To the design office,

We run small-parts assembly lines in eleven plants, and we own and repair all our machines. We need a six-axis robot arm that stands on a table and can also be taught by leading it by hand, with a grip and a pointer at its end. We would take 1,500 a year at about €9,000 each, without the controller.

The arm should carry 4 kg, with the load's centre up to 80 mm ahead of the tool flange, and reach 649 mm from the shoulder axis to the wrist centre. The waist must cover at least 400° in all, turn at 350°/s or more, and the arm must repeat within ±0.05 mm. The pointer should stand at least 140 mm ahead of the flange. Grip and pointer must survive a push of 250 N. Hand guiding has to meet ISO 10218-1.

Our tables have four M8 threads on a 140 mm square, and two 6 mm pins at (57, -75) and (-57, 75) mm from its centre. Tools follow ISO 9409-1-31.5-4-M5. The base may take 220 by 300 mm of table, plugs not counted. Two people lift the arm into place, so it should stay below 28 kg. Our cabinets give 200 V and 1,150 W for the motors. Grippers need twenty wires, for signals and their 24 V supply, and two 4 mm air lines. Nothing loose along the arm may catch a sleeve.

A fitter should be able to change any motor or belt with hand tools while the arm stays on its table. An unplugged arm in store must know its position for a year.

The maker is a machine builder with a light-metal foundry. Tooling has to pay for itself within two years, and assembly is by hand at ordinary benches.

The designer's answer:

**What 4 kg at full stretch asks of each joint**

The links are 310 mm from shoulder to elbow and 335 mm from elbow to wrist, with the forearm set 50 mm off the elbow axis so that it can fold. The longest reach is 310 + √(335² + 50²) = 649 mm. The flange lies 70 mm further on, so the load's centre is up to 150 mm from the wrist centre and 799 mm from the shoulder.

- Shoulder: 4 × 9.81 × 0.799 = 31 N m for the load. The links, with estimated masses, add about 44, so 75 N m.
- Elbow: 4 × 9.81 × 0.489 = 19 N m, and about 30 with forearm and wrist.
- Wrist pitch: 4 × 9.81 × 0.15 = 5.9 N m, and a little over 6 with the wrist's own weight.

The waist carries no weight about its axis, but it has to accelerate some 4.4 kg m².

**Separate servos beside the joints, not closed joint modules**

A module with motor, brake, encoder and reducer in one housing looks tidy, but the operator would replace all of it for one worn part. In-line motors are also too long. At the shoulder, 12 mm of offset, a 38 mm reducer and a 96 mm motor would stand out at least 146 mm from the middle of the arm. With the motor beside the reducer and a toothed belt between them, that side ends at 80 mm. The belt also leaves the middle of a joint free for cables.

Each joint has a strain-wave reducer with a cross-roller bearing, since ±0.05 mm leaves no room for the backlash of plain gears. The ratio is that of reducer and belt together:

| Joint | Motor | Ratio | Rated / peak |
|---|---|---|---|
| Waist | 400 W | 50 × 40/25 = 80 | 51 / 127 N m |
| Shoulder | 400 W | 100 | 87 / 204 N m |
| Elbow | 100 W | 100 × 36/25 = 144 | 34 / 82 N m |
| Forearm roll | 100 W | 50 × 32/25 = 64 | 15 / 34 N m |
| Wrist pitch | 100 W | 50 | 7 / 23 N m |
| Flange roll | 50 W | 50 | 5.7 / 17 N m |

The rated values are at most the lower of motor torque × ratio × 0.75 and the reducer's rating. Elbow and wrist pitch have the least to spare, at about 30 of 34 and a little over 6 of 7 N m. The waist reaches 127 / 4.4 = 29 rad/s², so it needs about 0.25 s to its full 420°/s, at a motor speed of 420 × 80 / 6 = 5,600 rpm.

**An upper arm that holds both joints from two sides**

A one-sided upper arm has fewer pieces, but each reducer's bearing then takes all the twist alone. I use two castings that close round the shoulder and elbow motors as a box. The driven side holds both reducers. The other has a 6810 bearing at the shoulder and a 6805 at the elbow, both on hollow stubs that let the cables across.

The wrist can't hold a motor: of its 70 mm, reducer and flange take 34, and the 50 W motor is 60 mm long. Both wrist motors therefore lie across the forearm. A belt in one prong of a fork swings the wrist; a belt in the other turns the flange through a pair of mitre gears.

**A waist that turns further than a fixed stop allows**

A fixed pin and block can't give 400°. A pin under the waist's output ring instead pushes a loose steel shoe along a track in the base, until it meets a rubber buffer at 243° each way. Software stops at 240°. Rubber blocks on the motor box end the shoulder's travel at ±120.2° and the elbow's at -2° and 164.3°.

**Cables through the middle of four joints**

An outside hose pack is cheap and easy to replace, but it catches sleeves. The harness therefore runs inside: through a 24 mm tube at the waist, a 43 mm stub at the shoulder, a 17.5 mm liner at the elbow and a 15 mm tube at the forearm's roll joint. Free lengths of 480, 250 and 402 mm at waist, shoulder and roll keep the twist to 240/0.48 = 500, 120/0.25 = 480 and 200/0.402 = 498° per metre. Twenty hand wires and two air hoses end at a port in the forearm. Plug pairs in the base part the arm's harness from the panel's.

**Eight castings, and little tooling for the rest**

The links are A356, gravity die-cast, with walls of mostly 6 mm and 4.5 mm in the upper arm's tray. Pressure dies cost far more and don't suit sand cores, which the hollow base and shoulder need. Sand moulds are cheap, but cost more hand work on every piece. Most walls get 1° of draft, and the mill cuts mainly seats, joint faces and holes.

Five covers are moulded ABS, 2 to 2.5 mm thick. Brackets, motor plates and the connector box are laser-cut, which needs no press tools. Stubs, flange and rings are turned steel.

**A guiding tool that outlasts the wrist's drives**

The grip is a bought three-position enabling switch with a stop button. Guiding force is worked out from motor current. Torque sensors in six joints would feel a lighter hand, but the price doesn't bear them.

A push of 250 N near the pointer's tip puts 250 × 100 mm = 25 N m on its 12 mm shank, or 149 MPa, which 7075-T6 bears easily. The holder is tightened to 35 N m, or about 11 kN, which puts 82 MPa on its 13 mm neck and keeps its shoulder closed up to some 45 N m. The push makes 250 × 148 mm = 37 N m there, so the neck sees little of it; stainless 303 yields at about 240 MPa. At the grip, 250 N × 68 mm = 17 N m acts on the foot of the stem. Its M6 screw, pulled to 10 kN, keeps that joint closed up to about 22 N m. The same push at the pointer makes 58 N m about the wrist. In the pitch plane the drive gives way first, at 23; across it, the wrist's bearings take it all.

**Putting it together, and taking it apart**

Each motor gets its plate, pulley and slack belt on the bench. Driven pulleys have no flanges, so the belt slides on as the motor goes in; sliding the plate in its slots tensions it. (The roll motor's belt is hung in the open elbow.) The order is base and waist drive, shoulder, driven side, elbow, cable side, forearm, wrist, harness, covers and tool. Dowels set the halves of upper arm and forearm to each other, so bench assembly needs no jigs.

The waist motor stands upright in the base and goes in from below. That keeps the base narrow, but costs access.

**Check against the brief**

The changes I name below aren't in the model yet: the grip's lead holds up its release, the base's opening and the way to free the waist belt hold up the base's die. The release also waits for the braking angles of the controller's joint limits and for the motors' draw, and every die waits for the costing.

- Reach: met, 649 mm.
- 4 kg at 80 mm: met, held still at full stretch within every joint's rated torque.
- Waist: met, 480° and 420°/s.
- Repeatability: to be tested.
- Pointer: met, 166 mm ahead of the flange.
- 250 N: met by calculation for pointer, holder and stem; the bought grip and the wrist's bearings are to be tested.
- ISO 10218-1: to be tested with the controller.
- Table and tool faces: met, with 9 mm holes for the M8 bolts on a 140 mm square, 6 H7 holes at (57, -75) and (-57, 75), and the ISO flange's four M5 threads on 31.5 mm.
- Base: met, 187 by 253 mm with its sockets.
- Mass: met, at an estimated 24 kg, still to be weighed. That is above my own budget of 21.4 kg, chiefly through the drives.
- Supply: met for 200 V, not shown for power. The motors' ratings come to 2 × 400 + 3 × 100 + 50 = 1,150 W, but at their shafts; with losses they can draw more. The draw of a working cycle has to be worked out before release, and the controller's accelerations set to suit.
- Gripper lines: met, twenty wires and two 4 mm hoses up to the forearm's port.
- Nothing to catch a sleeve: met along the links, missed at the grip, whose lead runs outside to the controller, and past the wrist, where a gripper's lines run free from the forearm's port. The grip's lead must run inside with the harness to that port, and a smooth sheath must hold it and the gripper's lines close to the wrist. The port and the plug pairs in the base need more contacts for it, room in the roll tube has to be worked out, and the flange may have to roll less.
- Repair on the table: missed at the waist, where the arm must come off for its motor or belt. The base's opening behind the connector box is too low for the motor with its pulley, and must be made higher to let both out, and the box with it; its size, and the stiffness it costs, have to be worked out. So has a way to free the belt, which must slide 10 mm down off the driven pulley, while the motor that carries it stands 1 mm above the bottom plate. A new waist belt also means unplugging the harness in the base and drawing it through the belt; a new roll belt means drawing the harness back out of the forearm. The other motors and belts come out in place, with the arm propped, as each brake leaves with its motor.
- A year in store: met. Two cells of about 2.6 Ah feed six encoders at 45 µA, so 5.2 / 0.00027 = 19,000 hours.
- Price and tooling: not costed. The cost of an arm against €9,000, and the tooling's payback over two years at 1,500 a year, must be worked out before any die is ordered. Gravity dies, laser-cut sheet and the missing torque sensors serve them.

I accept some weak spots. Motors and reducers are shorter than catalogue units, so they are built to order and spares must be stocked. The waist and shoulder buffers absorb jog speed only; at full speed the software has to brake. To protect anyone beside the arm, I specify safety-rated limits in the controller that slow both joints to jog speed before the buffers. Their braking angles have to be worked out, and the encoders may have to be dearer, safety-rated ones. Beyond 154° of elbow the forearm may not roll, as its corners would meet the upper arm. While the arm is led by hand, the wrist keeps within 75° each way, to leave fingers room between grip and forearm; I specify that limit as safety-rated too. The cable loop in the elbow bends tightly, and its life is to be tested.

design.py (build123d, millimetres) builds the pieces and their assembly, and ends with product, the parts list, where each made piece names the folder of its shop programs. Its other words: bodies: what moves as one, the first standing still; joins: how the copies of a body hold; joints: a tree, each at 0 in the pose drawn; stops: copies that meet at the end of a range; couples: gears, screws, belts and cables; followers: pushed along until they touch; order: each copy with the way it comes from, and how far; show: about six seconds of the product at work; stands: false if it is held, hung or bolted down; mounted: what a wall, door or bench holds; pushed: stays until it is moved on; yearly: how many are made in a year; spec: the ratings, loads, sizes and flows of such a product; drives: what moves each axis; tools: tool points with their payload; harnesses: wires and cables with their ends, holds and runs, cut to length; tolerances: datums, sizes and fits that matter, by piece. Part 1 of 4:

FILE: design.py
"""Six-axis table robot of 649 mm reach, with a hand-guiding tool on its flange."""
import math
from functools import cache
from itertools import count, zip_longest
from typing import NamedTuple

from build123d import *


class Disc(NamedTuple):
    """A circle that an outline wraps round; a plain (u, v, r) is a corner rounded by r."""
    u: float
    v: float
    r: float


class Holes(NamedTuple):
    """Like holes, cut from the side `way` into the face at `level`.
    Kinds: drill (through), tap, tap through, ream, ream flat (to its floor), flat (counterbore), mill (round pocket), bore (H7 seat)."""
    way: str
    level: float
    spots: list
    d: float
    depth: float
    kind: str = "drill"


class Pocket(NamedTuple):
    """A milled rectangle (u0, u1, v0, v1) with round corners."""
    way: str
    level: float
    bounds: tuple
    r: float
    depth: float


class Turned(NamedTuple):
    """A round piece along z from `start`: steps of (diameter, z where the step ends); `flare` opens the bore's far end."""
    start: float
    outside: list
    inside: list = []
    flare: float = 0


class Casting(NamedTuple):
    """A piece as it leaves its mould: the body, less what cores and slides keep free."""
    body: Part
    cores: list
    slides: list = []


class Motor(NamedTuple):
    name: str
    frame: float
    pilot: float
    circle: float
    screw: float
    shaft: float
    shaft_out: float
    belt_at: float
    case: float
    brake: float
    encoder: float
    grams: tuple


class Reducer(NamedTuple):
    """A strain-wave unit: z = 0 is its output face, and the input lies toward +z."""
    name: str
    ratio: int
    d: float
    length: float
    out_d: float
    out_spots: list
    out_screw: float
    fix_spots: list
    fix_screw: float
    pilot: float
    shaft: float
    shaft_out: float
    hub: float
    grams: tuple
    bore: float = 0
    flange: float = 0
    pins: list = []


class Belt(NamedTuple):
    """An HTD belt stage: pitch, teeth on the motor and on the reducer, length, width."""
    pitch: int
    small: int
    large: int
    length: int
    width: int

    @property
    def centres(self):
        free = self.length - self.pitch * (self.small + self.large) / 2
        step = self.pitch * (self.large - self.small) / math.pi
        return (free + math.sqrt(free ** 2 - 2 * step ** 2)) / 4


class ParallelKey(NamedTuple):
    """DIN 6885 A: width and height, length, depth in the shaft, depth in the hub. Servo motors have the 3 mm key on 8 mm shafts."""
    width: int
    length: int
    in_shaft: float
    in_hub: float


class Bracket(NamedTuple):
    """A cable bracket: reach from its screws, height of its upright, distance of its screws, their holes, a lip folded back."""
    reach: float
    height: float
    pitch: float
    hole: float
    lip: float = 0


def polar(d, angles, u=0, v=0):
    return [(u + d / 2 * math.cos(math.radians(a)), v + d / 2 * math.sin(math.radians(a))) for a in angles]


def ring(d, number, first=0, u=0, v=0):
    return polar(d, [first + 360 * k / number for k in range(number)], u, v)


def grid(us, vs):
    return [(u, v) for u in us for v in vs]


def moved(spots, u, v):
    return [(a + u, b + v) for a, b in spots]


def swung(spots, degrees):
    """Spots (x, z) turned about y."""
    cos, sin = math.cos(math.radians(degrees)), math.sin(math.radians(degrees))
    return [(x * cos + z * sin, z * cos - x * sin) for x, z in spots]


def rect(u0, u1, v0, v1, r):
    return [(u0, v0, r), (u1, v0, r), (u1, v1, r), (u0, v1, r)]


def disc(d, u=0, v=0):
    return [Disc(u, v, d / 2)]


# ---------------------------------------------------------------- Axes
SHOULDER_HEIGHT = 295
UPPER_ARM = 310
ELBOW_OFFSET = 50
FOREARM = 335
WRIST = 70
POSE = {"J1": 13, "J2": 13.5, "J3": 111, "J4": 0, "J5": 57, "J6": 17}
RANGE = {"J1": (-240, 240), "J2": (-120, 120), "J3": (0, 164), "J4": (-200, 200), "J5": (-120, 120), "J6": (-360, 360)}
# The controller has two combined limits too: beyond J3 = 154 it keeps J4 at 0, as the forearm's corners would meet the upper arm;
# and while the arm is led by hand it keeps J5 within 75 degrees, which leaves a fist's fingers room between grip and forearm.
AXIS = [(0, 0)]
J2_AXIS = [(0, SHOULDER_HEIGHT)]
J3_IN_ARM = [(0, UPPER_ARM)]
J3_IN_ELBOW = [(0, -ELBOW_OFFSET)]
J5_AXIS = [(FOREARM, 0)]

# ---------------------------------------------------------------- Shop sizes
DRAFT, SHUT_OFF = 1, 3  # degrees on a wall, and where a mould's halves close on each other
WALL, TRAY_WALL = 6, 4.5  # aluminium castings
SKIN = 2.5  # moulded covers
STOCK = 1
CORED_STOCK = 2.5  # base and shoulder, which are cast round sand cores
SHEET = 2
BEND_RADIUS = 2
LEAD_IN = 0.4
EDGE_BREAK = 0.3  # the mill takes this off the cut edges of the castings that a hand meets
DRILL_POINT = 0.18  # of its diameter, at 140 degrees
DOWEL_POSITION = 0.02  # diameter of the zone, for pairs of dowel holes that set two castings to each other
DOWEL_SLIP = 0.02  # their pins are pressed into one casting, and slip into holes of a stock oversize reamer in the other
PLAY = 0.04  # comes off every pilot
TIGHT = 0.01  # a ring or dowel is pressed by this
SLIP = 0.01  # an h6 shaft in an H7 hub
SEAT = 2  # depth to which a reducer's output sits in its link
BOSS = 9
PITCH = {3: 0.5, 4: 0.7, 5: 0.8, 6: 1, 8: 1.25, 10: 1.5, 16: 2}
CLEAR = {3: 3.4, 4: 4.5, 5: 5.5, 6: 6.6, 8: 9}
HEAD = {3: 5.5, 4: 7, 5: 8.5, 6: 10, 8: 13}
SUNK = {3: 6, 4: 7.5, 5: 9.5}
WASHER = (4.3, 9, 0.8)  # ISO 7089, M4
CLINCH_HOLE = 4.2  # for M3 self-clinching nuts and standoffs
# A support bearing (clearance C3) is pressed on its stub up to the shoulder; its outer ring floats in an H7 seat, on a wave washer
FLOAT, WAVE_WASHER = 0.02, 1
BEARING_6810, BEARING_6805 = (50, 65, 7), (25, 37, 7)
ORIGIN_PIN = 3  # J1 to J5 are mastered at 0 with a gauge pin through two reamed holes, J6 by its flange's dowel hole

# ---------------------------------------------------------------- Drives
# Motors and reducers are built to order, as catalogue units of these ratings don't fit in the links: the motors have catalogue frames,
# pilots and shafts, but are a third shorter; the reducers are slimmer and shorter than housed ones. Both stand as bought units
MOTOR_400 = Motor("AC servo motor 400 W 200 V 1.27 N m, with 24 V brake and absolute encoder",
                  60, 50, 70, 5, 14, 20, 14, 54, 24, 18, (850, 300, 400, 100))
MOTOR_100 = Motor("AC servo motor 100 W 200 V 0.32 N m, with 24 V brake and absolute encoder",
                  40, 30, 46, 3, 8, 13.5, 9.5, 41, 17, 12, (270, 80, 140, 40))
MOTOR_50 = MOTOR_100._replace(name="AC servo motor 50 W 200 V 0.16 N m, with 24 V brake and absolute encoder",
                              case=31, grams=(190, 60, 140, 40))
POWER_SOCKET, SIGNAL_SOCKET = -6, 8  # places along the encoder cap's side
MOTOR_PLUG, ENCODER_PLUG = "Micro-Fit 2x3", "JST GH 7"
SOCKET_MOUTH = {MOTOR_PLUG: (6.2, 10.3, 7.3), ENCODER_PLUG: (3.2, 10.4, 4.6)}
# Every hub stands against a shoulder. A pulley on a solid shaft has a key (+x) and a set screw (+y); the pulleys on hollow shafts
# and the mitre gears have two set screws. Each set screw bears in a notch, out of which it can't walk.
FLAT, FLAT_LENGTH, SHAFT_STEP = 0.5, 5, 1
KEYS = {14: ParallelKey(5, 10, 3, 2.3), 10: ParallelKey(3, 6, 1.8, 1.4), 8: ParallelKey(3, 6, 1.8, 1.4), 6: ParallelKey(2, 6, 1.2, 1)}
MITRE_SHIM = (6.1, 12, 0.3)  # DIN 988, picked to set the gear's mounting distance within 0.05
STOP_PIN, J1_ORIGIN = (-51.5, 0), 11  # in J1's output ring; the origin hole lies so far under its face

WRIST_BOLTS = polar(29, (74, 106, 164, 196, 254, 286))
# The pilot centres the wrist on J5's output, and one pin clocks it; the two faces see its place mirrored
WRIST_DOWEL, OUTPUT_DOWEL = (polar(29, (side * 135,)) for side in (1, -1))
HAT = 24  # height of J1's output ring
REDUCER = {
    "J1": Reducer("hollow hat-type strain wave reducer size 25, 50:1, with cross-roller bearing", 50, 86, 40,
                  114, polar(106, (0, 62, 81, 99, 118, 180, 230, 256, 284, 310)), 4, ring(77, 12, 15), 4,
                  66, 38, 12, 9, (620, 1080, 330, 10), bore=29,
                  pins=[Holes("+z", HAT, [STOP_PIN], 6, 11.5), Holes("-y", -57, [(0, J1_ORIGIN)], ORIGIN_PIN, 5)]),
    "J2": Reducer("strain wave reducer size 25, 100:1, with cross-roller bearing", 100, 86, 38,
                  64, ring(42, 8, 22.5), 8, ring(77, 12, 15), 4, 60, 14, 24, 12, (760, 480, 230, 8)),
    "J3": Reducer("strain wave reducer size 20, 100:1, with cross-roller bearing", 100, 70, 28,
                  52, ring(32, 8, 22.5), 5, ring(62, 16, 11.25), 3, 48, 10, 17, 7, (380, 220, 110, 5)),
    "J4": Reducer("hollow strain wave reducer size 17, 50:1, with cross-roller bearing", 50, 70, 36,
                  52, ring(42, 8, 22.5), 4, polar(62, (0, 45, 90, 135, 180, 270)), 4, 44, 25, 14, 7, (480, 230, 150, 5), bore=19),
    "J5": Reducer("strain wave reducer size 14, 50:1, with cross-roller bearing", 50, 50, 24,
                  36, WRIST_BOLTS, 3, ring(56, 8), 3, 0, 6, 7.3, 7, (190, 85, 40, 3), flange=62, pins=[Holes("-z", 0, OUTPUT_DOWEL, 3, 4.5)]),
}
REDUCER["J6"] = REDUCER["J5"]._replace(name=REDUCER["J5"].name + " and long input shaft", fix_spots=ring(56, 6), pilot=20,
                                       shaft_out=28.5, hub=9.5 + MITRE_SHIM[2])
REDUCER_FLANGE = 2.5
REDUCER_PILOT = 2
BELT = {"J1": Belt(5, 25, 40, 280, 9), "J2": Belt(5, 25, 25, 375, 9), "J3": Belt(3, 25, 36, 336, 6),
        "J4": Belt(3, 25, 32, 201, 6), "J5": Belt(3, 25, 25, 276, 6), "J6": Belt(3, 25, 25, 375, 6)}
HTD = {3: (0.38, 2, 1.25, 1.2), 5: (0.57, 3, 2.15, 1.7)}  # pitch line over the tips, groove width and depth, belt's back
# Driven pulleys: blank, width of the teeth from z = 0, z and size of the set screw
PULLEY = {"J1": (Turned(0, [(62.52, 11), (52, 20)], [(29, 11), (38, 20)]), 11, 15.5, 4),
          "J2": (Turned(0, [(38.65, 12)], [(14, 12)]), 12, 6, 4),
          "J3": (Turned(0, [(33.62, 7)], [(10, 7)]), 7, 3.5, 3),
          "J4": (Turned(0, [(29.8, 8), (34, 15)], [(19, 8), (25, 15)]), 7, 11.5, 3),
          "J5": (Turned(0, [(23.11, 7)], [(6, 7)]), 7, 3.5, 3)}
MITRE_MODULE, MITRE_TEETH, MITRE_FACE, MITRE_BACK, MITRE_SCREW = 0.8, 20, 3.7, 17, 13.5
LARGE_PLATE = (60, 92, 3, grid((-16, 16), (-39, 39)))  # along the belt, across, thickness, slots
SMALL_PLATE = (42, 66, SHEET, grid((0,), (-28, 28)))
SLOT_TRAVEL = 3

# ---------------------------------------------------------------- Base
BASE_FOOT_D, BASE_TOP_D, BASE_TOP = 187, 179, 144
BASE_SEAMS, SEAM_STEP = (87, 93), 0.7
BASE_STEP_X, BASE_STEP, STEP_CORNER = 36, 132, 10
NECK_D, NECK_TOP = 126, 169
NECK_FOOT_D = 142
FOOT, FOOT_TOP, FOOT_SEAT = 82, 16, 14
FOOT_HOLES = grid((-70, 70), (-70, 70))
FOOT_DOWELS = [(57, -75), (-57, 75)]  # 6 H7, for two locating pins of the table
BASE_BACK, BACK_HALF, BACK_TOP = -88, 72, 131
TUNNEL_HALF, TUNNEL_MOUTH_HALF, TUNNEL_TOP = 54, 63, 109
BASE_RIB, BASE_RIB_R, BASE_RIB_ANGLES = 7, 78.5, (30, 45, 120, 135, 225, 240, 315, 330)  # ribs inside lead the feet's pull into the deck
BASE_RIM_D, BASE_RIM_TOP = 168, 8  # the ledge for the bottom plate
J1_OUTPUT = 172
J1_SEAT = J1_OUTPUT - REDUCER["J1"].length
J1_WEB = J1_SEAT - 7
J1_MOTOR = (-BELT["J1"].centres, 0, 100.5)
J1_LEDGE = J1_MOTOR[2] + LARGE_PLATE[2]
J1_PLATE_SCREWS = moved(LARGE_PLATE[3], *J1_MOTOR[:2])
BOTTOM_PLATE, BOTTOM_RECESS = 3, 3.5
BOTTOM_SCREWS = polar(165, (30, 120, 240, 330))
BASE_LUGS, BASE_TIE_R, BASE_TIE_ANGLE = 30, 59, 60  # level of the lugs for the earth and the tie bar, and the bar's place
BASE_BRACKET_SCREWS = ring(10, 2, BASE_TIE_ANGLE, *polar(2 * BASE_TIE_R, (BASE_TIE_ANGLE,))[0])
EARTH_SCREW, EARTH_STUD, EARTH_WASHER, LUG = [(0, 69)], (12.5, 68), (4.3, 8, 0.5), 0.8
# The plate on the base's step carries the optional stops that meet the dog and narrow J1's range
STOP_PLATE, STOP_PLATE_HEIGHT = (72.5, 91, 102), 8  # inner and outer radius, degrees
STOP_HOLES, STOP_DOWELS = polar(158, (-45, 0, 45)), polar(158, (-36, 36))
STOP_DOWEL_HOLES = (4, 4.1)  # in plate and dog one pin locates; the other clocks, and has room for the scatter of their distance
# J1's end stop: the pin under the output ring pushes a shoe along a greased track onto a buffer, at 243 degrees each way
NECK_BORE, NECK_FLOOR, J1_WELL = 117, 142.7, 90
TRACK_R, TRACK_WIDTH, TRACK_FLOOR = 50, 16, 135.5
TRACK_END = 97  # degrees to the middle of each round end
SHOE, SHOE_HEIGHT = (REDUCER["J1"].d / 2 + 0.25, TRACK_R + TRACK_WIDTH / 2 - 0.25, 24), 12
SHOE_SWING = 90 - SHOE[2] / 2
WAIST_BUFFER_HEIGHT = 7
BASE_PLUGS = [(-62, -52), (21, 78)]
BOX_BACK, BOX_HALF, BOX_TOP = -141, 70, 118
BOX_SCREWS = grid((-94,), (73, 108))
PANEL, PANEL_WINDOW = (-2, 66, 9, 113), (5, 61, 18, 104)
HATCH, HATCH_WINDOW = (-66, -4, 9, 113), (-61, -9, 18, 104)
PANEL_SCREWS = grid((3, 59), (13, 109))
HATCH_SCREWS = grid((-59, -11), (13, 109))
SOCKETS = [(41, 38), (41, 84)]
SOCKET_D, SOCKET_NOSE, SOCKET_SQUARE, SOCKET_FLANGE, SOCKET_PITCH = 33.3, 35, 39.7, 2.4, 31.75  # MIL-DTL-26482, shell 22
SOCKET_BOOT = 13  # the solder cups are potted in a boot, so that no live metal is bare behind the battery cover
SOCKET_HOLES = ring(SOCKET_PITCH * math.sqrt(2), 4, 45)
SOCKET_SCREWS = [spot for centre in SOCKETS for spot in moved(SOCKET_HOLES, *centre)]
CONTACTS = AXIS + ring(6, 6) + ring(12, 12) + ring(18, 18) + ring(23, 18, 10)
AIR_INLETS, AIR_INLET_D = [(12.5, 30), (12.5, 46)], 10
BOARD_AT, BOARD, BOARD_SCREWS, BOARD_GAP = (-35, 61), (50, 82, 1.6), grid((-20.5, 20.5), (-36.5, 36.5)), 8

BASE_BELOW = [Holes("-z", J1_WEB - 2, AXIS, 88, 2, "mill"),
              Holes("-z", 0, AXIS, 176, BOTTOM_RECESS, "mill"),
              Pocket("-z", 0, (-115, -45, -62, 62), 10, BOTTOM_RECESS),
              Pocket("-z", 0, (-115, BASE_BACK, -85, 85), 10, BOTTOM_RECESS),
              Pocket("-z", J1_LEDGE - CORED_STOCK, (-90, -25, -48, 48), 10, CORED_STOCK),
              Pocket("-z", BASE_LUGS - CORED_STOCK, (-13, 13, 57, 75), 5, CORED_STOCK),
              Holes("-z", BOTTOM_RECESS, BOTTOM_SCREWS, 3, 8, "tap"),
              Holes("-z", 0, FOOT_HOLES, CLEAR[8], FOOT_TOP),
              Holes("-z", 0, FOOT_DOWELS, 6, 8, "ream")]
BASE_INSIDE = [Holes("-z", J1_LEDGE, J1_PLATE_SCREWS, 4, 10, "tap"),
               Holes("-z", BASE_LUGS, BASE_BRACKET_SCREWS, 3, 7, "tap"),
               Holes("-z", BASE_LUGS, EARTH_SCREW, 4, 8, "tap")]
BASE_ABOVE = [Holes("+z", NECK_TOP, AXIS, NECK_BORE, NECK_TOP - NECK_FLOOR, "mill"),
              Holes("+z", NECK_FLOOR, AXIS, J1_WELL, NECK_FLOOR - J1_SEAT, "mill"),
              Holes("+z", J1_SEAT, AXIS, REDUCER["J1"].pilot, 8, "bore"),
              Holes("+z", J1_SEAT, REDUCER["J1"].fix_spots, CLEAR[4], 7),
              Holes("+z", BASE_STEP, STOP_DOWELS, 4, 5, "ream"),
              Holes("+z", BASE_STEP, STOP_HOLES, 5, 9.5, "tap"),
              Holes("+z", BASE_TOP, BASE_PLUGS, 5, 6, "tap")]
BASE_FEET = Holes("+z", BASE_STEP, FOOT_HOLES, 17, BASE_STEP - FOOT_SEAT, "flat")
BASE_ORIGIN = Holes("+y", NECK_D / 2 + 1, [(0, J1_OUTPUT - J1_ORIGIN)], ORIGIN_PIN, 6.5, "ream")
BASE_SIDES = [Holes(way, side * (BOX_HALF - SHEET), BOX_SCREWS, 4, 7, "tap") for way, side in (("-y", -1), ("+y", 1))]
BASE_REBATES = [Pocket(way, side * (BACK_HALF + 3), (-115, BASE_BACK, -15, 140), 10, BACK_HALF + 3 - BOX_HALF + SHEET)
                for way, side in (("-y", -1), ("+y", 1))]

# ---------------------------------------------------------------- Shoulder
LINK_HALF = 42  # shoulder, elbow and spacer are as wide as each other
SHOULDER_NEAR = -36
TURRET_D, TURRET_BOTTOM, TURRET_TOP, TURRET_SEAT = 120, J1_OUTPUT - SEAT, 182, 180
SHOULDER = [Disc(0, SHOULDER_HEIGHT, 49), (-49, 235, 14), (-34, 176, 3), (34, 176, 3), (49, 235, 14)]
J2_OUTPUT, J2_WALL = 12, 4
J2_STUB_SCREWS, J2_STUB_WALL = ring(83, 6), 10
# A boss among J2's bolts carries the tie bar and the earth lug, both in straight reach through the stub
SHOULDER_BOSS, SHOULDER_TIE_BAR = -5, (0, SHOULDER_HEIGHT - 4)
SHOULDER_TIE_SCREWS = moved(grid((-5, 5), (0,)), *SHOULDER_TIE_BAR)
SHOULDER_EARTH = [(0, SHOULDER_HEIGHT + 6)]
J2_ORIGIN = [(-20, -46)]
DOG_ANGLE, DOG_SPAN, DOG_DEPTH, DOG_HEIGHT = -24, 40, 8, 10
DOG_DOWELS, DOG_DOWEL_END = grid((-10, 10), (0,)), 55
DOG_LEVEL = TURRET_BOTTOM + 6
SHOULDER_FAR = [Holes("+y", LINK_HALF, J2_AXIS, 88, LINK_HALF - J2_OUTPUT - SEAT, "mill"),
                Holes("+y", J2_OUTPUT + SEAT, J2_AXIS, REDUCER["J2"].out_d, SEAT, "bore"),
                Holes("+y", J2_OUTPUT, moved(REDUCER["J2"].out_spots, *J2_AXIS[0]), CLEAR[8], 11),
                Holes("+y", LINK_HALF, moved(J2_ORIGIN, *J2_AXIS[0]), ORIGIN_PIN, 6, "ream")]
SHOULDER_PLUGS = [(36, 240), (27, 201)]
SHOULDER_NEAR_CUTS = [Holes("-y", SHOULDER_NEAR - CORED_STOCK, J2_AXIS, 102, CORED_STOCK, "mill"),
                      Holes("-y", SHOULDER_NEAR, J2_AXIS, 70, J2_STUB_WALL, "bore"),
                      Holes("-y", SHOULDER_BOSS - 2, J2_AXIS, 28, 2, "mill"),
                      Holes("-y", SHOULDER_BOSS, moved(REDUCER["J2"].out_spots, *J2_AXIS[0]), 14, J2_WALL - SHOULDER_BOSS, "flat"),
                      Holes("-y", SHOULDER_BOSS, SHOULDER_EARTH, 4, 8, "tap"),
                      Holes("-y", SHOULDER_BOSS, SHOULDER_TIE_SCREWS, 3, 7, "tap"),
                      Holes("-y", SHOULDER_NEAR, moved(J2_STUB_SCREWS, *J2_AXIS[0]), 3, 6, "tap"),
                      Holes("-y", SHOULDER_NEAR, SHOULDER_PLUGS, 5, WALL + 1, "tap through")]
SHOULDER_BELOW = [Holes("-z", TURRET_BOTTOM, AXIS, REDUCER["J1"].out_d, SEAT, "mill"),
                  Holes("-z", J1_OUTPUT, AXIS, 60, 2, "mill"),
                  Holes("-z", J1_OUTPUT, REDUCER["J1"].out_spots, CLEAR[4], 10)]
SHOULDER_SEATS = {way: Pocket(way, side * 62, (-70, 70, TURRET_SEAT, TURRET_SEAT + 13), 6, 62 - heel)
                  for way, side, heel in (("+y", 1, 42.5), ("-y", -1, 36.5), ("+x", 1, 42), ("-x", -1, 42))}
J1_TUBE = Turned(-66, [(27, 0), (60 - 2 * PLAY, 2)], [(24, 2)])
J2_STUB = Turned(-3, [(70 - PLAY, 0), (95, 6), (54, 8), (50 + TIGHT, 15.5)], [(43, 15.5)])  # 6810 seat, ground to k5

# ---------------------------------------------------------------- Upper arm
ARM_INNER = 44
FAR_RIM, FAR_FACE = 66, 80
NEAR_RIM, NEAR_FACE, NEAR_TIP_FACE = -68, -84, -80
FAR_SIDE = [Disc(0, 0, 57), (30, 225, 100), Disc(0, UPPER_ARM, 42), (-78, 212, 20)]
NEAR_SIDE = [Disc(0, 0, 57), (19, 240, 60), Disc(0, UPPER_ARM, 23), (-23, 234, 3), (-78, 218, 12)]
WEB_BOTTOM, WEB_TOP = 86, ((-90, 212), (40, 254))  # the motor box between the two sides
WEB_RELIEF = [(-56, WEB_BOTTOM - 1.5, 6), (-61, 113, 6), (-80, 130, 6), (-100, 130, 6)]  # clears the turret while J2's buffer gives
RIDGE, RIDGE_END, FACET_LOW = ((-22, 234), (16, 105)), (51, 63), (19, -73, 240)  # the cable cover's facet
CREASE = ((-25, 305), (21, 243))
J2_SEAT = J2_OUTPUT + REDUCER["J2"].length
J3_OUTPUT, J3_WALL = 26, 20
J3_SEAT = J3_OUTPUT + REDUCER["J3"].length
J2_WEB, J3_WEB, ARM_FLOOR = J2_SEAT + 7, J3_SEAT + 6, ARM_INNER + TRAY_WALL
J2_MOTOR = (-15, 54, math.sqrt(BELT["J2"].centres ** 2 - 15 ** 2))
J3_MOTOR = (-24, 58, UPPER_ARM - math.sqrt(BELT["J3"].centres ** 2 - 24 ** 2))
J2_PLATE_SCREWS = moved([(v, u) for u, v in LARGE_PLATE[3]], *J2_MOTOR[::2])
J3_PLATE_SCREWS = moved([(v, u) for u, v in SMALL_PLATE[3]], *J3_MOTOR[::2])
MOTOR_WINDOWS = [rect(x - half, x + half, z - half - 0.5, z + half + 0.5, 4) for (x, _, z), half in ((J2_MOTOR, 31), (J3_MOTOR, 22))]
WEB_BOLTS = [(-57, 124), (32, 96), (-63, 166), (18, 176), (-64, 207), (6, 234)]
WEB_DOWELS = [(-65, 180), (12, 214)]
BELT_COVER_SCREWS = [(0, -50), (44, 55), (-56, 55), (25, 215), (-62.5, 238), (0, 347)]
BELT_COVER_SLOTS = (0, 0, 0, 1, 1, 1.5)  # the holes far from J2 are slots, for the long moulding's shrinkage and warmth
CABLE_COVER_SCREWS = [(-17, 260), (7, 164), (-43, 82), (36, 71)]
BELT_COVER_SEAT, CABLE_COVER_SEATS = 76, (-75, -75, -79, -79)
# The end stops of J2 and J3: two blocks of NBR, 90 Shore A, each on a shoulder screw and with its back on the motor box
BUFFER_MEETS = {"J2": (-120.2, 120.2), "J3": (-2, 164.3)}
BUFFER_SCREWS, BUFFER_WIDTH = [(0, 74), (2, 251)], 25
SHOULDER_SCREW, SHOULDER_SEAT, BUFFER_BOSS = (8, 30, 6, 11), 5, 61  # ISO 7379: shoulder and its length, thread and its length
BUFFER_FLANK = [(48.2, -36), (48.2, -59.7), (46, -68.5)]  # the shoulder's knee, from J2
BUFFER_FRONT, BUFFER_REAR = [(63, 2), (46, 2)], [(-45.4, -4), (-67.1, 32)]  # the elbow's underside and back, from J3
J3_ORIGIN = [(-30, -32)]  # from J3, in the arm
ARM_EARTH, ARM_EARTH_LEVEL = [(24, 58)], -ARM_INNER - 13
ARM_INSIDE = [Holes("-y", ARM_INNER, AXIS, 87, J2_SEAT - ARM_INNER, "mill"),
              Holes("-y", ARM_INNER, J3_IN_ARM, 71, J3_SEAT - ARM_INNER, "mill"),
              Holes("-y", J2_SEAT, AXIS, REDUCER["J2"].pilot, 8, "bore"),
              Holes("-y", J3_SEAT, J3_IN_ARM, REDUCER["J3"].pilot, 7, "bore"),
              Holes("-y", J2_SEAT, REDUCER["J2"].fix_spots, CLEAR[4], 8),
              Holes("-y", J3_SEAT, moved(REDUCER["J3"].fix_spots, *J3_IN_ARM[0]), CLEAR[3], 7),
              Holes("-y", ARM_INNER, WEB_BOLTS, CLEAR[5], 5),
              Holes("-y", ARM_INNER, WEB_DOWELS, 5, 5.5, "ream"),
              Holes("-y", ARM_INNER, BUFFER_SCREWS, SHOULDER_SCREW[0], SHOULDER_SEAT, "flat"),
              Holes("-y", ARM_INNER + SHOULDER_SEAT, BUFFER_SCREWS, SHOULDER_SCREW[2], BUFFER_BOSS - ARM_INNER - SHOULDER_SEAT, "tap through"),
              Holes("-y", ARM_INNER, J2_ORIGIN + moved(J3_ORIGIN, *J3_IN_ARM[0]), ORIGIN_PIN, 17.5, "ream")]
ARM_OUTSIDE = [Holes("+y", J2_WEB + 0.5, REDUCER["J2"].fix_spots, SUNK[4], 0.5, "flat"),
               Holes("+y", J3_WEB + 0.5, moved(REDUCER["J3"].fix_spots, *J3_IN_ARM[0]), SUNK[3], 0.5, "flat"),
               Holes("+y", J2_MOTOR[1] + STOCK, WEB_BOLTS, SUNK[5], J2_MOTOR[1] + STOCK - ARM_FLOOR, "flat"),
               Holes("+y", J2_MOTOR[1] + STOCK, J2_PLATE_SCREWS, 13, STOCK, "flat"),
               Holes("+y", J3_MOTOR[1] + STOCK, J3_PLATE_SCREWS, 13, STOCK, "flat"),
               Holes("+y", J2_MOTOR[1], J2_PLATE_SCREWS, 4, J2_MOTOR[1] - ARM_INNER, "tap through"),
               Holes("+y", J3_MOTOR[1], J3_PLATE_SCREWS, 4, 8.5, "tap"),
               Holes("+y", FAR_RIM, BELT_COVER_SCREWS, 3, 7, "tap")]
SUPPORT_INSIDE = [Holes("+y", -ARM_INNER, AXIS, 65 + FLOAT, 7 + WAVE_WASHER, "bore"),  # 6810 seat
                  Holes("+y", -ARM_INNER, J3_IN_ARM, 37 + FLOAT, 7 + WAVE_WASHER, "bore"),  # 6805 seat
                  Holes("+y", ARM_INNER, WEB_BOLTS, 5, 10.5, "tap"),
                  Holes("+y", ARM_INNER, WEB_DOWELS, 5 + DOWEL_SLIP, 5.5, "ream")]
SUPPORT_OUTSIDE = [Holes("-y", NEAR_RIM, CABLE_COVER_SCREWS, 3, 7, "tap"), Holes("-y", ARM_EARTH_LEVEL, ARM_EARTH, 4, 8, "tap")]

# ---------------------------------------------------------------- Elbow, about the J4 axis
LINK_TOP = 48
ELBOW_FRONT, ELBOW_BACK, ELBOW_RIM = 71, -71, -11
BULGE_FRONT, BULGE_SIDE, BULGE_TOP, BULGE_BOTTOM, BULGE_CREASE = 55, -80, 45, -15, -25
ELBOW_CHAMFER = ((ELBOW_BACK, 25), (-57, LINK_TOP))
ELBOW_PLAN = [(ELBOW_FRONT, LINK_HALF, 3.5), (ELBOW_BACK, LINK_HALF, 8), (ELBOW_BACK, BULGE_SIDE, 6),
              (BULGE_FRONT, BULGE_SIDE, 5), (BULGE_FRONT, -LINK_HALF, 1), (ELBOW_FRONT, -LINK_HALF, 3.5)]
HOOD_INSIDE = [(x, y, max(r, 2 * SKIN) if r > SKIN else r) for x, y, r in ELBOW_PLAN]  # its corners stay round inside
HOOD_ARCH = 38.8  # radius over J4's barrel
ELBOW_SIDE = [(80, 10, 5), (-84, 10, 5), Disc(0, -ELBOW_OFFSET, 41), (42, -LINK_TOP, 2), (65, -LINK_TOP, 2), (80, 5 - LINK_TOP, 5)]
J4_OUTPUT = 74
J4_SEAT = J4_OUTPUT - REDUCER["J4"].length
J4_WEB = J4_SEAT - 7
J4_MOTOR = (10, -math.sqrt(BELT["J4"].centres ** 2 - 19 ** 2), 19)
ELBOW_PAD = -8
J4_BRACKET_SCREWS = grid((31, 42), (-57,))
HOOD_SCREWS, HOOD_POST, HOOD_SEAT = [(62, -30), (62, 15), (-46, -29)], 42, 44.5
ELBOW_BRACKET, ELBOW_EARTH = (-61, -13, ELBOW_PAD), [(-44, 29)]
J4_ORIGIN = [(-32, -25)]
J3_STUB_SCREWS = ring(51, 4, 45)
ACCESS_PLUG = (-56, 0, -31)  # lets the driver reach J4's lowest bolt
ELBOW_FAR = [Holes("+y", LINK_HALF, J3_IN_ELBOW, 72, LINK_HALF - J3_OUTPUT - SEAT, "mill"),
             Holes("+y", J3_OUTPUT + SEAT, J3_IN_ELBOW, REDUCER["J3"].out_d, SEAT, "bore"),
             Holes("+y", J3_OUTPUT, moved(REDUCER["J3"].out_spots, *J3_IN_ELBOW[0]), CLEAR[5], 8),
             Holes("+y", LINK_HALF, moved(swung(J3_ORIGIN, 90), *J3_IN_ELBOW[0]), ORIGIN_PIN, 6, "ream")]
ELBOW_NEAR = [Holes("-y", -LINK_HALF, J3_IN_ELBOW, 61, 5, "mill"),
              Holes("-y", 5 - LINK_HALF, J3_IN_ELBOW, 43, 9, "bore"),
              Holes("-y", J3_WALL - 2.5, J3_IN_ELBOW, 42, 2.5, "mill"),
              Holes("-y", 5 - LINK_HALF, moved(J3_STUB_SCREWS, *J3_IN_ELBOW[0]), 3, 8, "tap through")]
ELBOW_AHEAD = [Holes("+x", ELBOW_FRONT, AXIS, 71, ELBOW_FRONT - J4_SEAT, "mill"),
               Holes("+x", J4_SEAT, AXIS, REDUCER["J4"].pilot, 9, "bore"),
               Holes("+x", J4_SEAT, REDUCER["J4"].fix_spots, CLEAR[4], 9),
               Holes("+x", ELBOW_FRONT, J4_ORIGIN, ORIGIN_PIN, 6, "ream")]
ELBOW_BEHIND = [Holes("-x", ACCESS_PLUG[0] - 10, [ACCESS_PLUG[1:]], 13, 10, "flat"),
                Holes("-x", ACCESS_PLUG[0], [ACCESS_PLUG[1:]], 10, 8, "tap through"),
                Holes("-x", J4_WEB - 2, REDUCER["J4"].fix_spots, 8, 2, "flat")]
ELBOW_ABOVE = [Holes("+z", ELBOW_PAD, J4_BRACKET_SCREWS, 4, 7, "tap through"),
               Holes("+z", ELBOW_PAD, ELBOW_EARTH, 4, 8, "tap"),
               Holes("+z", HOOD_POST, HOOD_SCREWS[:2], 3, 6.5, "tap"),
               Holes("+z", ELBOW_PAD, HOOD_SCREWS[2:] + moved(grid((0,), (-5, 5)), *ELBOW_BRACKET[:2]), 3, 7, "tap")]
J3_STUB = Turned(-3, [(43 - PLAY, 0), (60, 5), (28, 7), (25 + TIGHT, 14)], [(20.5, 14)])  # 6805 seat, ground to k5
J3_LINER = Turned(-4, [(20.5 + 2 * PLAY, 14), (27, 18)], [(17.5, 18)], flare=3)  # keeps the wires off the stub's edges

# ---------------------------------------------------------------- Forearm
SPACER_BACK, SPACER_FRONT, SPACER_RIM = J4_OUTPUT - SEAT, 137, SHEET - LINK_HALF
SPACER_WALLS = (81, 129)
SPACER_COVER_SCREWS = [(81, 40), (129, 40), (129, -40), (92, -40)]
SPACER_BOLTS, SPACER_DOWELS = grid((-24, 24), (-37, 37)), grid((8,), (-37, 37))
TOP_SCREWS, HUNG_SCREWS = (91, 157), (-14, 14)
SPACER_ROOF = 42
J4_TUBE_FLANGE = 34  # the guide tube's flange is caught between the spacer and J4's output ring
FORK_RIM, FORK_FACE, FORK_INNER, FORK_FLOOR = 42, 51, 32, 37.5
FORK_ROOT, FORK_NOTCH, FORK_THROAT = 264, 279, 23
FORK_TIP, FORK_TAPER = 39, 215
FORK_RELIEF = rect(248, 276, -37, 37, 5)  # cores out the near prong's root, which no riser reaches
FORK_COVER_SCREWS, FORK_COVER_SEAT, FORK_SKIN = grid((147,), (-37, 37)) + grid((297,), (-34, 34)), 46.5, 2
J5_MOTOR = (FOREARM - BELT["J5"].centres, 34, 0)
J6_MOTOR = (FOREARM - BELT["J6"].centres, -34, 0)
PORT, PORT_SCREWS = (146, 160, -23, 23), grid((156.5,), (-37, 37))
PORT_AIR, PORT_SOCKET = (-17, -8), 9.5
PRONG_PLUG = (325, -37, 39)  # a plugged blind thread
FORK_EARTH = [(157, -37)]
J5_ORIGIN = polar(56, (112.5,))
SPACER_BEHIND = [Holes("-x", SPACER_BACK, AXIS, REDUCER["J4"].out_d, SEAT, "bore"),
                 Holes("-x", J4_OUTPUT, AXIS, J4_TUBE_FLANGE, 2, "mill"),
                 Holes("-x", J4_OUTPUT + 2, AXIS, 20, 8),
                 Holes("-x", J4_OUTPUT, REDUCER["J4"].out_spots, CLEAR[4], 10),
                 Holes("-x", SPACER_BACK, SPACER_BOLTS, SUNK[5], SPACER_WALLS[1] - SPACER_BACK, "flat"),
                 Holes("-x", SPACER_BACK, J4_ORIGIN, ORIGIN_PIN, 11, "ream")]
SPACER_AHEAD = [Holes("+x", SPACER_FRONT, AXIS, 56, 11, "mill"),
                Holes("+x", SPACER_WALLS[0] + 2.5, AXIS, 52, 2.5, "mill"),
                Holes("+x", SPACER_FRONT, SPACER_BOLTS, CLEAR[5], 8),
                Holes("+x", SPACER_FRONT, SPACER_DOWELS, 5, 5.5, "ream")]
SPACER_SIDE = [Holes("-y", SPACER_RIM, SPACER_COVER_SCREWS, 3, 7, "tap")]
SPACER_ABOVE = [Holes("+z", LINK_TOP + 1, grid(TOP_SCREWS[:1], HUNG_SCREWS), 10, 2, "flat"),
                Holes("+z", LINK_TOP - 1, grid(TOP_SCREWS[:1], HUNG_SCREWS), CLEAR[4], 6)]
FORK_BEHIND = [Holes("-x", SPACER_FRONT, AXIS, 60, 10, "mill"),
               Holes("-x", SPACER_FRONT, SPACER_BOLTS, 5, 9, "tap"),
               Holes("-x", SPACER_FRONT, SPACER_DOWELS, 5 + DOWEL_SLIP, 5.5, "ream")]
FORK_ABOVE = [Pocket("+z", 45, (FORK_NOTCH, 390, -FORK_INNER, FORK_INNER), 10, 90),
              Holes("+z", LINK_TOP + 1, grid(TOP_SCREWS[1:], HUNG_SCREWS), 10, 2, "flat"),
              Holes("+z", LINK_TOP - 1, grid(TOP_SCREWS[1:], HUNG_SCREWS), 4, 9, "tap"),
              Holes("+z", PRONG_PLUG[2] + 1, [PRONG_PLUG[:2]], 4, 6.4, "tap")]
FORK_SIDES = {way: [Holes(way, side * (FORK_FLOOR + STOCK), J5_AXIS, 64, STOCK, "mill"),
                    Holes(way, side * FORK_FLOOR, moved(REDUCER["J5"].fix_spots, FOREARM, 0), 3, 8, "tap through"),
                    Holes(way, motor[1] + side * STOCK, moved(SMALL_PLATE[3], motor[0], 0), 16, STOCK, "flat"),
                    Holes(way, motor[1], moved(SMALL_PLATE[3], motor[0], 0), 4, 8.5, "tap"),
                    Holes(way, side * FORK_RIM, FORK_COVER_SCREWS + extra, 3, 6.3, "tap")]
              for way, side, motor, extra in (("+y", 1, J5_MOTOR, []), ("-y", -1, J6_MOTOR, PORT_SCREWS))}
FORK_SIDES["+y"].append(Holes("+y", FORK_RIM, FORK_EARTH, 4, 8, "tap"))
FORK_SIDES["-y"].append(Holes("-y", -FORK_FLOOR, moved(J5_ORIGIN, FOREARM, 0), ORIGIN_PIN, 8, "ream"))
FORK_SEATS = {way: Holes(way, side * FORK_FLOOR, J5_AXIS, REDUCER["J5"].d, 7, "bore") for way, side in (("+y", 1), ("-y", -1))}
J4_TUBE = Turned(-60, [(18, 0), (J4_TUBE_FLANGE - 2 * PLAY, 2)], [(15, 2)])

# ---------------------------------------------------------------- Wrist and tool, along the J6 axis
WRIST_D, WRIST_HALF, SNOUT_D = 68, 31, 61
J5_OUTPUT = FORK_FLOOR + REDUCER_FLANGE - REDUCER["J5"].length
J5_WALL = J5_OUTPUT - 5
J6_OUTPUT = WRIST - 10
J6_SEAT = J6_OUTPUT - REDUCER["J6"].length
WRIST_STUB_SEAT, WRIST_STUB_SCREWS = -24, ring(42, 4, 45)
HOLDER_FACE = FORK_FLOOR + REDUCER_FLANGE
WRIST_PULLEY = HOLDER_FACE + 0.3
WRIST_FAR = [Holes("+y", WRIST_HALF, AXIS, 52, WRIST_HALF - J5_OUTPUT - SEAT, "mill"),
             Holes("+y", J5_OUTPUT + SEAT, AXIS, REDUCER["J5"].out_d, SEAT, "bore"),
             Holes("+y", J5_OUTPUT, WRIST_BOLTS, CLEAR[3], 5),
             Holes("+y", J5_OUTPUT, WRIST_DOWEL, 3, 6, "ream")]
WRIST_NEAR = [Holes("-y", -WRIST_HALF, AXIS, 50, WRIST_HALF + WRIST_STUB_SEAT, "mill"),
              Holes("-y", WRIST_STUB_SEAT, AXIS, 36, J5_WALL - WRIST_STUB_SEAT, "bore"),
              Holes("-y", WRIST_STUB_SEAT, WRIST_STUB_SCREWS, 3, 6, "tap"),
              Holes("-y", -WRIST_HALF, J5_ORIGIN, ORIGIN_PIN, 5, "ream")]
WRIST_AHEAD = [Holes("+x", J6_SEAT, AXIS, REDUCER["J6"].pilot, 22, "bore"),
               Holes("+x", J6_SEAT, REDUCER["J6"].fix_spots[:1], 3 - PITCH[3], 10.5),  # this tap hole runs out into J5's pocket
               Holes("+x", J6_SEAT, REDUCER["J6"].fix_spots, 3, 8, "tap")]
# Stub, holder and shaft are measured from the wrist's centre
WRIST_STUB = Turned(17, [(21, 21), (36 - PLAY, 24), (49, 27), (28, WRIST_HALF), (25 + TIGHT, 38)],
                    [(15 - TIGHT, 22), (12, 32), (15 - TIGHT, 38)])  # 6805 seat, ground to k5; 696 seats
BEARING_HOLDER = Turned(FORK_INNER, [(50 - PLAY, FORK_FLOOR), (62, HOLDER_FACE)], [(37 + FLOAT, 38 + WAVE_WASHER), (32, HOLDER_FACE)])  # 6805 seat
MITRE_SHAFT = Turned(7.5, [(6 - PLAY / 2, 37), (8, WRIST_PULLEY), (6 - PLAY / 2, WRIST_PULLEY + PULLEY["J5"][1])])
SEAL_RING = Turned(J6_SEAT + REDUCER_FLANGE, [(62, 64)], [(50, 57.5), (43, 60), (47, 64)])
# ISO 9409-1-31.5-4-M5; the pilot is ground to h8, and the oil seal runs on it
FLANGE = Turned(J6_OUTPUT - SEAT, [(40 - PLAY / 2, WRIST)], [(36, J6_OUTPUT), (12, WRIST - 6), (20, WRIST)])
FLANGE_THREADS, FLANGE_DOWEL = ring(31.5, 4, 45), ring(31.5, 1)
FLANGE_HOLES = [Holes("+z", WRIST, WRIST_BOLTS, SUNK[3], 4, "flat"), Holes("+z", WRIST - 4, WRIST_BOLTS, CLEAR[3], 6),
                Holes("+z", WRIST, FLANGE_THREADS, 5, 8, "tap"), Holes("+z", WRIST, FLANGE_DOWEL, 5, 7, "ream")]
TOOL_HALF, TOOL_BACK, TOOL_FACE, HANDLE_LEVEL = 32, WRIST - SEAT, 83, 76
ROD_THREAD = 16
TOOL_PLATE_BACK = [Holes("-z", TOOL_BACK, AXIS, 40, SEAT, "bore"), Holes("-z", WRIST, FLANGE_DOWEL, 5, 5.5, "ream")]
TOOL_PLATE_FACE = [Holes("+z", TOOL_FACE, FLANGE_THREADS, SUNK[5], 6, "flat"), Holes("+z", TOOL_FACE - 6, FLANGE_THREADS, CLEAR[5], 7),
                   Holes("+z", TOOL_FACE, AXIS, ROD_THREAD, TOOL_FACE - WRIST, "tap through")]
TOOL_PLATE_EDGE = Holes("+x", TOOL_HALF, [(0, HANDLE_LEVEL)], 6, 10, "tap")
ROD_SCREW, ROD_SEAT, HOLDER_END, ROD_TIP = 108, 100, 131, 236
ROD_HOLDER = Turned(WRIST, [(ROD_THREAD, TOOL_FACE - 3), (13, TOOL_FACE), (22, HOLDER_END)])
# Flats for a 19 spanner: the holder is tightened to 35 N m, with thread locker
ROD_FLATS = [Pocket(way, side * 11, (-10, 10, TOOL_FACE + 3, TOOL_FACE + 13), 3, 1.5) for way, side in (("+y", 1), ("-y", -1))]
ROD_SOCKET = Holes("+z", HOLDER_END, AXIS, 12, HOLDER_END - ROD_SEAT + 1, "ream")
ROD_CLAMP = Holes("-x", -11, [(0, ROD_SCREW)], 5, 6, "tap through")
ROD = Turned(ROD_SEAT, [(12 - PLAY, HOLDER_END), (18, ROD_TIP - 5), (11, ROD_TIP)])
HANDLE_NECK, HANDLE_COLLAR = 42, 62
HANDLE_BORE, HANDLE_SEAT, HANDLE_WASHER = 11, 46, (6.4, 17, 3)  # the stem ends short of the seat, so the screw squeezes the cap
# The grip is a three-position enabling switch with a stop button; its spigot is screwed crosswise in the cap
GRIP_SPIGOT, GRIP_D, GRIP_END, GRIP_SCREW = 24, 32, 146, 56
GRIP = Turned(50, [(GRIP_SPIGOT - PLAY, HANDLE_COLLAR), (GRIP_D, GRIP_END)])
PADDLE, PADDLE_FLOOR, PADDLE_TRAVEL = (-7, 7, 88, 130), 6, 5
STOP_BUTTON, STOP_TRAVEL = Turned(GRIP_END - 6, [(16, GRIP_END + 4), (29, GRIP_END + 11)]), 4
GRIP_GLAND, GLAND_END = 72, 30
HANDLE_STEM = Turned(TOOL_HALF, [(16, HANDLE_NECK), (HANDLE_BORE - 2 * PLAY, HANDLE_SEAT - 0.5)], [(CLEAR[6], HANDLE_SEAT - 0.5)])
HANDLE_CAP = Turned(HANDLE_NECK, [(GRIP_D, HANDLE_COLLAR)], [(HANDLE_BORE, HANDLE_SEAT), (GRIP_SPIGOT, HANDLE_COLLAR)])
GRIP_SIDES = (("+y", 1), ("-x", -1))
CAP_HOLES = [Holes(way, side * GRIP_D / 2, [(0, GRIP_SCREW)], CLEAR[4], 5) for way, side in GRIP_SIDES]
GRIP_THREADS = [Holes(way, side * GRIP_SPIGOT / 2, [(0, GRIP_SCREW)], 4, 7) for way, side in GRIP_SIDES]

# ---------------------------------------------------------------- Cable brackets
BRACKET_SHORT = Bracket(35, 26, 10, CLEAR[3])
BRACKET_HUNG = Bracket(31, 33, 2 * HUNG_SCREWS[1], CLEAR[4], 16)
TIE_BAR = Bracket(56, 0, 10, CLEAR[3])
SHORT_TIE_BAR = TIE_BAR._replace(reach=31)
TONGUE, BRACKET_EDGE, NOTCH = 12, 4.8, 5
TIE_BARS, TIE_BAR_LEVEL = [(-20, 72), (-3, 252)], -ARM_INNER - 9
TIE_BAR_THREADS = Holes("-y", TIE_BAR_LEVEL, [(x + side, z) for x, z in TIE_BARS for side in (-5, 5)], 3, 5, "tap")


# ================================================================ Modelling helpers
def point(axis, level, u=0, v=0):
    """The point at `level` along an axis; u and v are the other two coordinates, in the order x, y, z."""
    return Vector(*{"x": (level, u, v), "y": (u, level, v), "z": (u, v, level)}[axis[-1]])


def toward(way):
    return point(way, -1 if way[0] == "-" else 1)


def facing(way, level, u=0, v=0):
    """A place whose z points along `way`."""
    return Plane(point(way, level, u, v), x_dir=point(way, 0, 1), z_dir=toward(way)).location

def outline(corners, axis, level, inset=0):
    """Lines and arcs counterclockwise round corners and discs, drawn `inset` further in."""
    if len(corners) == 1:
        return Wire.make_circle(corners[0].r - inset, Plane(facing("+" + axis, level, *corners[0][:2])))
    wraps = [c.r if isinstance(c, Disc) else 0 for c in corners]
    normals = [math.atan2(b[1] - a[1], b[0] - a[0]) - math.acos((ra - rb) / math.dist(a[:2], b[:2]))
               for a, b, ra, rb in zip(corners, corners[1:] + corners[:1], wraps, wraps[1:] + wraps[:1])]
    arcs = []
    for k, (u, v, r) in enumerate(corners):
        turn = (normals[k] - normals[k - 1]) % math.tau
        if turn > math.pi and not wraps[k]:
            turn -= math.tau
        r = max(r - inset, 1) if turn > 0 else -max(r + inset, 1)
        back = 0 if wraps[k] else (inset + r) / math.cos(turn / 2)
        middle = normals[k - 1] + turn / 2
        u, v = u - back * math.cos(middle), v - back * math.sin(middle)
        arcs.append([point(axis, level, u + r * math.cos(t), v + r * math.sin(t)) for t in (normals[k - 1], middle, normals[k])])
    return Wire([edge for a, b in zip(arcs, arcs[1:] + arcs[:1]) for edge in (Edge.make_three_point_arc(*a), Edge.make_line(a[2], b[0]))])


def slab(corners, axis, start, end, inset=0, edge=0, draft=DRAFT):
    """An outline drawn from start to end with draft; `edge` rounds the rim of the far end."""
    taper = abs(end - start) * math.tan(math.radians(draft))
    if len(corners) == 1:
        base = Plane(facing("+-"[end < start] + axis, start, *corners[0][:2]))
        r = corners[0].r - inset
        solid = Solid.make_cone(r, r - taper, abs(end - start), base) if draft else Solid.make_cylinder(r, abs(end - start), base)
    elif draft:
        solid = Solid.make_loft([outline(corners, axis, start, inset), outline(corners, axis, end, inset + taper)], ruled=True)
    else:
        solid = Solid.extrude(Face(outline(corners, axis, start, inset)), point(axis, end - start))
    if edge:
        solid = solid.fillet(edge, [e for e in solid.edges() if abs(e.center().dot(point(axis, 1)) - end) < 0.001])
    return solid


def bosses(spots, d, axis, start, end, slot=0):
    """Drafted bosses that are d across at their ends, and longer by `slot` along v."""
    root = d + 2 * abs(end - start) * math.tan(math.radians(DRAFT))
    centres = (-slot / 2, slot / 2) if slot else (0,)
    return [slab([Disc(u, v + along, root / 2) for along in centres], axis, start, end) for u, v in spots]


def section(points):
    """A half section (r, z), to be revolved about z."""
    return Face(Wire.make_polygon([(r, 0, z) for r, z in points]))


def plane_through(a, b, c, up):
    normal = (Vector(b) - Vector(a)).cross(Vector(c) - Vector(a))
    return Plane(a, z_dir=normal if normal.dot(toward(up)) > 0 else -normal)


def drilled(holes):
    """Diameter and full depth of the drill that goes before a tap or reamer."""
    if holes.kind == "ream":
        return round(holes.d - 0.2, 1), holes.depth + 0.6
    return holes.d - PITCH[holes.d], holes.depth + 3 * PITCH[holes.d]


def hole_section(holes):
    r, depth = holes.d / 2, holes.depth
    mouth = [(0, 0), (r + LEAD_IN, 0), (r, -LEAD_IN)] if holes.kind == "bore" else [(0, 0), (r, 0)]
    if holes.kind in ("tap", "ream"):
        core, deep = drilled(holes)
        return section([*mouth, (r, -depth), (core / 2, -depth), (core / 2, -deep), (0, -deep - DRILL_POINT * core)])
    return section([*mouth, (r, -depth), (0, -depth)])


def machine(*features):
    """Cuts holes and pockets into the part that is being built."""
    for f in features:
        if isinstance(f, Pocket):
            floor = f.level + (f.depth if f.way[0] == "-" else -f.depth)
            add(slab(rect(*f.bounds, f.r), f.way[1], f.level, floor, draft=0), mode=Mode.SUBTRACT)
        else:
            tool = Solid.revolve(hole_section(f), 360, Axis.Z)
            add([facing(f.way, f.level, *spot) * tool for spot in f.spots], mode=Mode.SUBTRACT)


def face_off(way, level):
    """Takes the stock off the part that is being built, down to a flat face."""
    add(facing(way, level) * Solid.make_cylinder(600, 20), mode=Mode.SUBTRACT)


def gable(way, level, width):
    """Drafts an end of the part that is being built to both sides of the parting at y = 0."""
    rise = toward(way) * math.tan(math.radians(1.5 * DRAFT)) * width / 2
    for side in (1, -1):
        eaves = point(way, level) + (0, side * width / 2, 0)
        split(bisect_by=plane_through(eaves, point(way, level) + rise, eaves + toward(way).cross(Vector(0, 1, 0)), way), keep=Keep.BOTTOM)


def pour(casting):
    """Starts the part that is being built from its casting or moulding."""
    add(casting.body)
    for steel in casting.cores + casting.slides:
        add(steel, mode=Mode.SUBTRACT)


def contour(start, steps, side, flare=0):
    """The (r, z) corners along turned steps, with a lead-in on each edge that stands out; side is 1 outside and -1 in a bore."""
    points, z0 = [], start
    for k, (d, z1) in enumerate(steps):
        r = d / 2
        rises = k == 0 or side * (d - steps[k - 1][0]) > 1
        falls = k == len(steps) - 1 or side * (d - steps[k + 1][0]) > 1
        points += [(r - side * LEAD_IN, z0), (r, z0 + LEAD_IN)] if rises else [(r, z0)]
        lead = flare if flare and k == len(steps) - 1 else LEAD_IN
        points += [(r, z1 - lead), (r - side * lead, z1)] if falls else [(r, z1)]
        z0 = z1
    return points


def turned_section(piece):
    bore = contour(piece.start, piece.inside, -1, piece.flare) or [(0, piece.start), (0, piece.outside[-1][1])]
    return section(contour(piece.start, piece.outside, 1) + bore[::-1])


def turned(piece, *features):
    with BuildPart() as part:
        revolve(turned_section(piece), Axis.Z)
        machine(*features)
    return part.part


def notch(way, d, level):
    """What is milled off a shaft for a set screw."""
    return Pocket(way, d / 2, (-d / 2 - 2, d / 2 + 2, level - FLAT_LENGTH / 2, level + FLAT_LENGTH / 2), 2, FLAT)


def make_key(key):
    """It stands on x = 0, along z."""
    with BuildPart() as part:
        with BuildSketch(Plane.YZ):
            SlotOverall(key.length, key.width, rotation=90)
        extrude(amount=key.width)
    return part.part


def key_place(d, level):
    return Pos(d / 2 - KEYS[d].in_shaft, 0, level)


def hub_seat(d, level, keyed=True):
    """Cuts a key seat and a notch, or two notches, into the shaft that is being built."""
    machine(notch("+y", d, level))
    if keyed:
        add(key_place(d, level) * make_key(KEYS[d]), mode=Mode.SUBTRACT)
    else:
        machine(notch("+x", d, level))


def keyway(d):
    key = KEYS[d]
    return Solid.make_box(d / 2 + key.in_hub, key.width, 40, Plane((0, -key.width / 2, -20)))


def sector(inner, outer, degrees):
    """A piece of a ring, about +x."""
    with BuildSketch() as flat:
        Circle(outer)
        Circle(inner, mode=Mode.SUBTRACT)
        Polygon((0, 0), *polar(4 * outer, (-degrees / 2, degrees / 2)), align=None, mode=Mode.INTERSECT)
    return flat.sketch


# ================================================================ Base
@cache
def base_casting():
    """The well for J1's reducer is cast solid: it carries the riser and feeds the deck from the middle."""
    floor, roof, vault = -CORED_STOCK, J1_WEB - 2, NECK_FLOOR - WALL
    with BuildPart() as body:
        seams = [(BASE_FOOT_D / 2 - (z - floor) * math.tan(math.radians(DRAFT)) - (k + top) * SEAM_STEP, z)
                 for k, z in enumerate(BASE_SEAMS) for top in (0, 1)]
        revolve(section([(0, floor), (BASE_FOOT_D / 2, floor), *seams, (BASE_TOP_D / 2, BASE_TOP), (0, BASE_TOP)]), Axis.Z)
        fillet(body.edges().sort_by(Axis.Z)[-1], 2)
        split(bisect_by=Plane.YZ.offset(BASE_BACK + 4))
        add(slab(rect(BASE_STEP_X, 120, -110, 110, 2), "z", BASE_TOP + 1, BASE_STEP + CORED_STOCK, inset=2, draft=3), mode=Mode.SUBTRACT)
        revolve(section([(0, BASE_STEP - 1), (NECK_FOOT_D / 2 + CORED_STOCK, BASE_STEP - 1), (NECK_FOOT_D / 2 + 2, 144.5), (NECK_D / 2 + 1, 154),
                         (NECK_D / 2, NECK_TOP + CORED_STOCK), (0, NECK_TOP + CORED_STOCK)]), Axis.Z)
        add(slab(rect(-FOOT, FOOT, -FOOT, FOOT, 10), "z", floor, FOOT_TOP, edge=2))
        add(slab(rect(BASE_BACK + 2, -30, -63, 63, 4), "z", floor, BACK_TOP - 1))
        add(slab(rect(BASE_BACK, BASE_BACK + 10, -BACK_HALF - 2, BACK_HALF + 2, 3.5), "z", floor, BACK_TOP))
        add(slab(rect(BASE_BACK - 14, BASE_BACK + 6, -BOX_HALF - 1.5, BOX_HALF + 1.5, 3.5), "z", floor, BOX_TOP - SHEET - 1))
    with BuildPart() as room:
        add(slab(disc(BASE_FOOT_D - 2 * WALL), "z", BASE_RIM_TOP, vault, edge=4, draft=1.3))
        add(slab(disc(J1_WELL + 2 * WALL), "z", vault + 1, roof, edge=4), mode=Mode.SUBTRACT)
        add(slab(disc(NECK_BORE + 2 * WALL), "z", vault + 1, TRACK_FLOOR - 8, edge=4), mode=Mode.SUBTRACT)
        add(slab(rect(BASE_STEP_X - WALL, 120, -110, 110, 6), "z", vault + 1, roof + 2, edge=4), mode=Mode.SUBTRACT)
        split(bisect_by=Plane.YZ.offset(BASE_BACK + 4 + WALL))
        add(slab(disc(BASE_RIM_D), "z", floor, BASE_RIM_TOP + 1))
        add(slab(rect(BASE_BACK - 34, -30, -TUNNEL_HALF, TUNNEL_HALF, 6), "z", floor, TUNNEL_TOP, edge=2))
        with BuildPart():
            add(slab(rect(BASE_BACK - 26, BASE_BACK + 3, -TUNNEL_MOUTH_HALF, TUNNEL_MOUTH_HALF, 5), "z", floor, TUNNEL_TOP - WALL, edge=2))
            x, z = BOX_SCREWS[0]
            add(slab(rect(x - 5, BASE_BACK + 10, z - 5, z + 5, 4), "y", -BOX_HALF, BOX_HALF, draft=0), mode=Mode.SUBTRACT)
        add(slab(rect(-82, -40, -26, 26, 14), "z", TUNNEL_TOP - 5, roof + 0.5))
        for _, y in J1_PLATE_SCREWS[:2]:
            add(slab(rect(-82, -35, y - WALL, y + WALL, 5), "z", vault + 1, J1_LEDGE - CORED_STOCK), mode=Mode.SUBTRACT)
        rib = slab(rect(BASE_RIB_R, BASE_FOOT_D / 2, -BASE_RIB / 2, BASE_RIB / 2, 3), "z", floor, vault + 1, draft=0)
        add([Rot(0, 0, angle) * rib for angle in BASE_RIB_ANGLES], mode=Mode.SUBTRACT)
        add(bosses(STOP_HOLES, 14, "z", vault, BASE_STEP - 15) + bosses(BASE_PLUGS, 12, "z", vault + 1, BASE_TOP - 12), mode=Mode.SUBTRACT)
        for lug, angle, stock in ((rect(BASE_TIE_R - 11, 92, -5, 5, 4), BASE_TIE_ANGLE, 0), (rect(62, 92, -5, 5, 4), 90, CORED_STOCK)):
            add(Rot(0, 0, angle) * slab(lug, "z", BASE_LUGS + 13, BASE_LUGS - stock), mode=Mode.SUBTRACT)
    neck = slab(disc(NECK_BORE - 4), "z", NECK_TOP + CORED_STOCK, NECK_FLOOR + CORED_STOCK, edge=3)
    return Casting(body.part, [neck, room.part])


def track():
    with BuildSketch() as slot:
        SlotArc(Edge.make_three_point_arc(*polar(2 * TRACK_R, (-TRACK_END, 0, TRACK_END))), TRACK_WIDTH)
    return slot.sketch
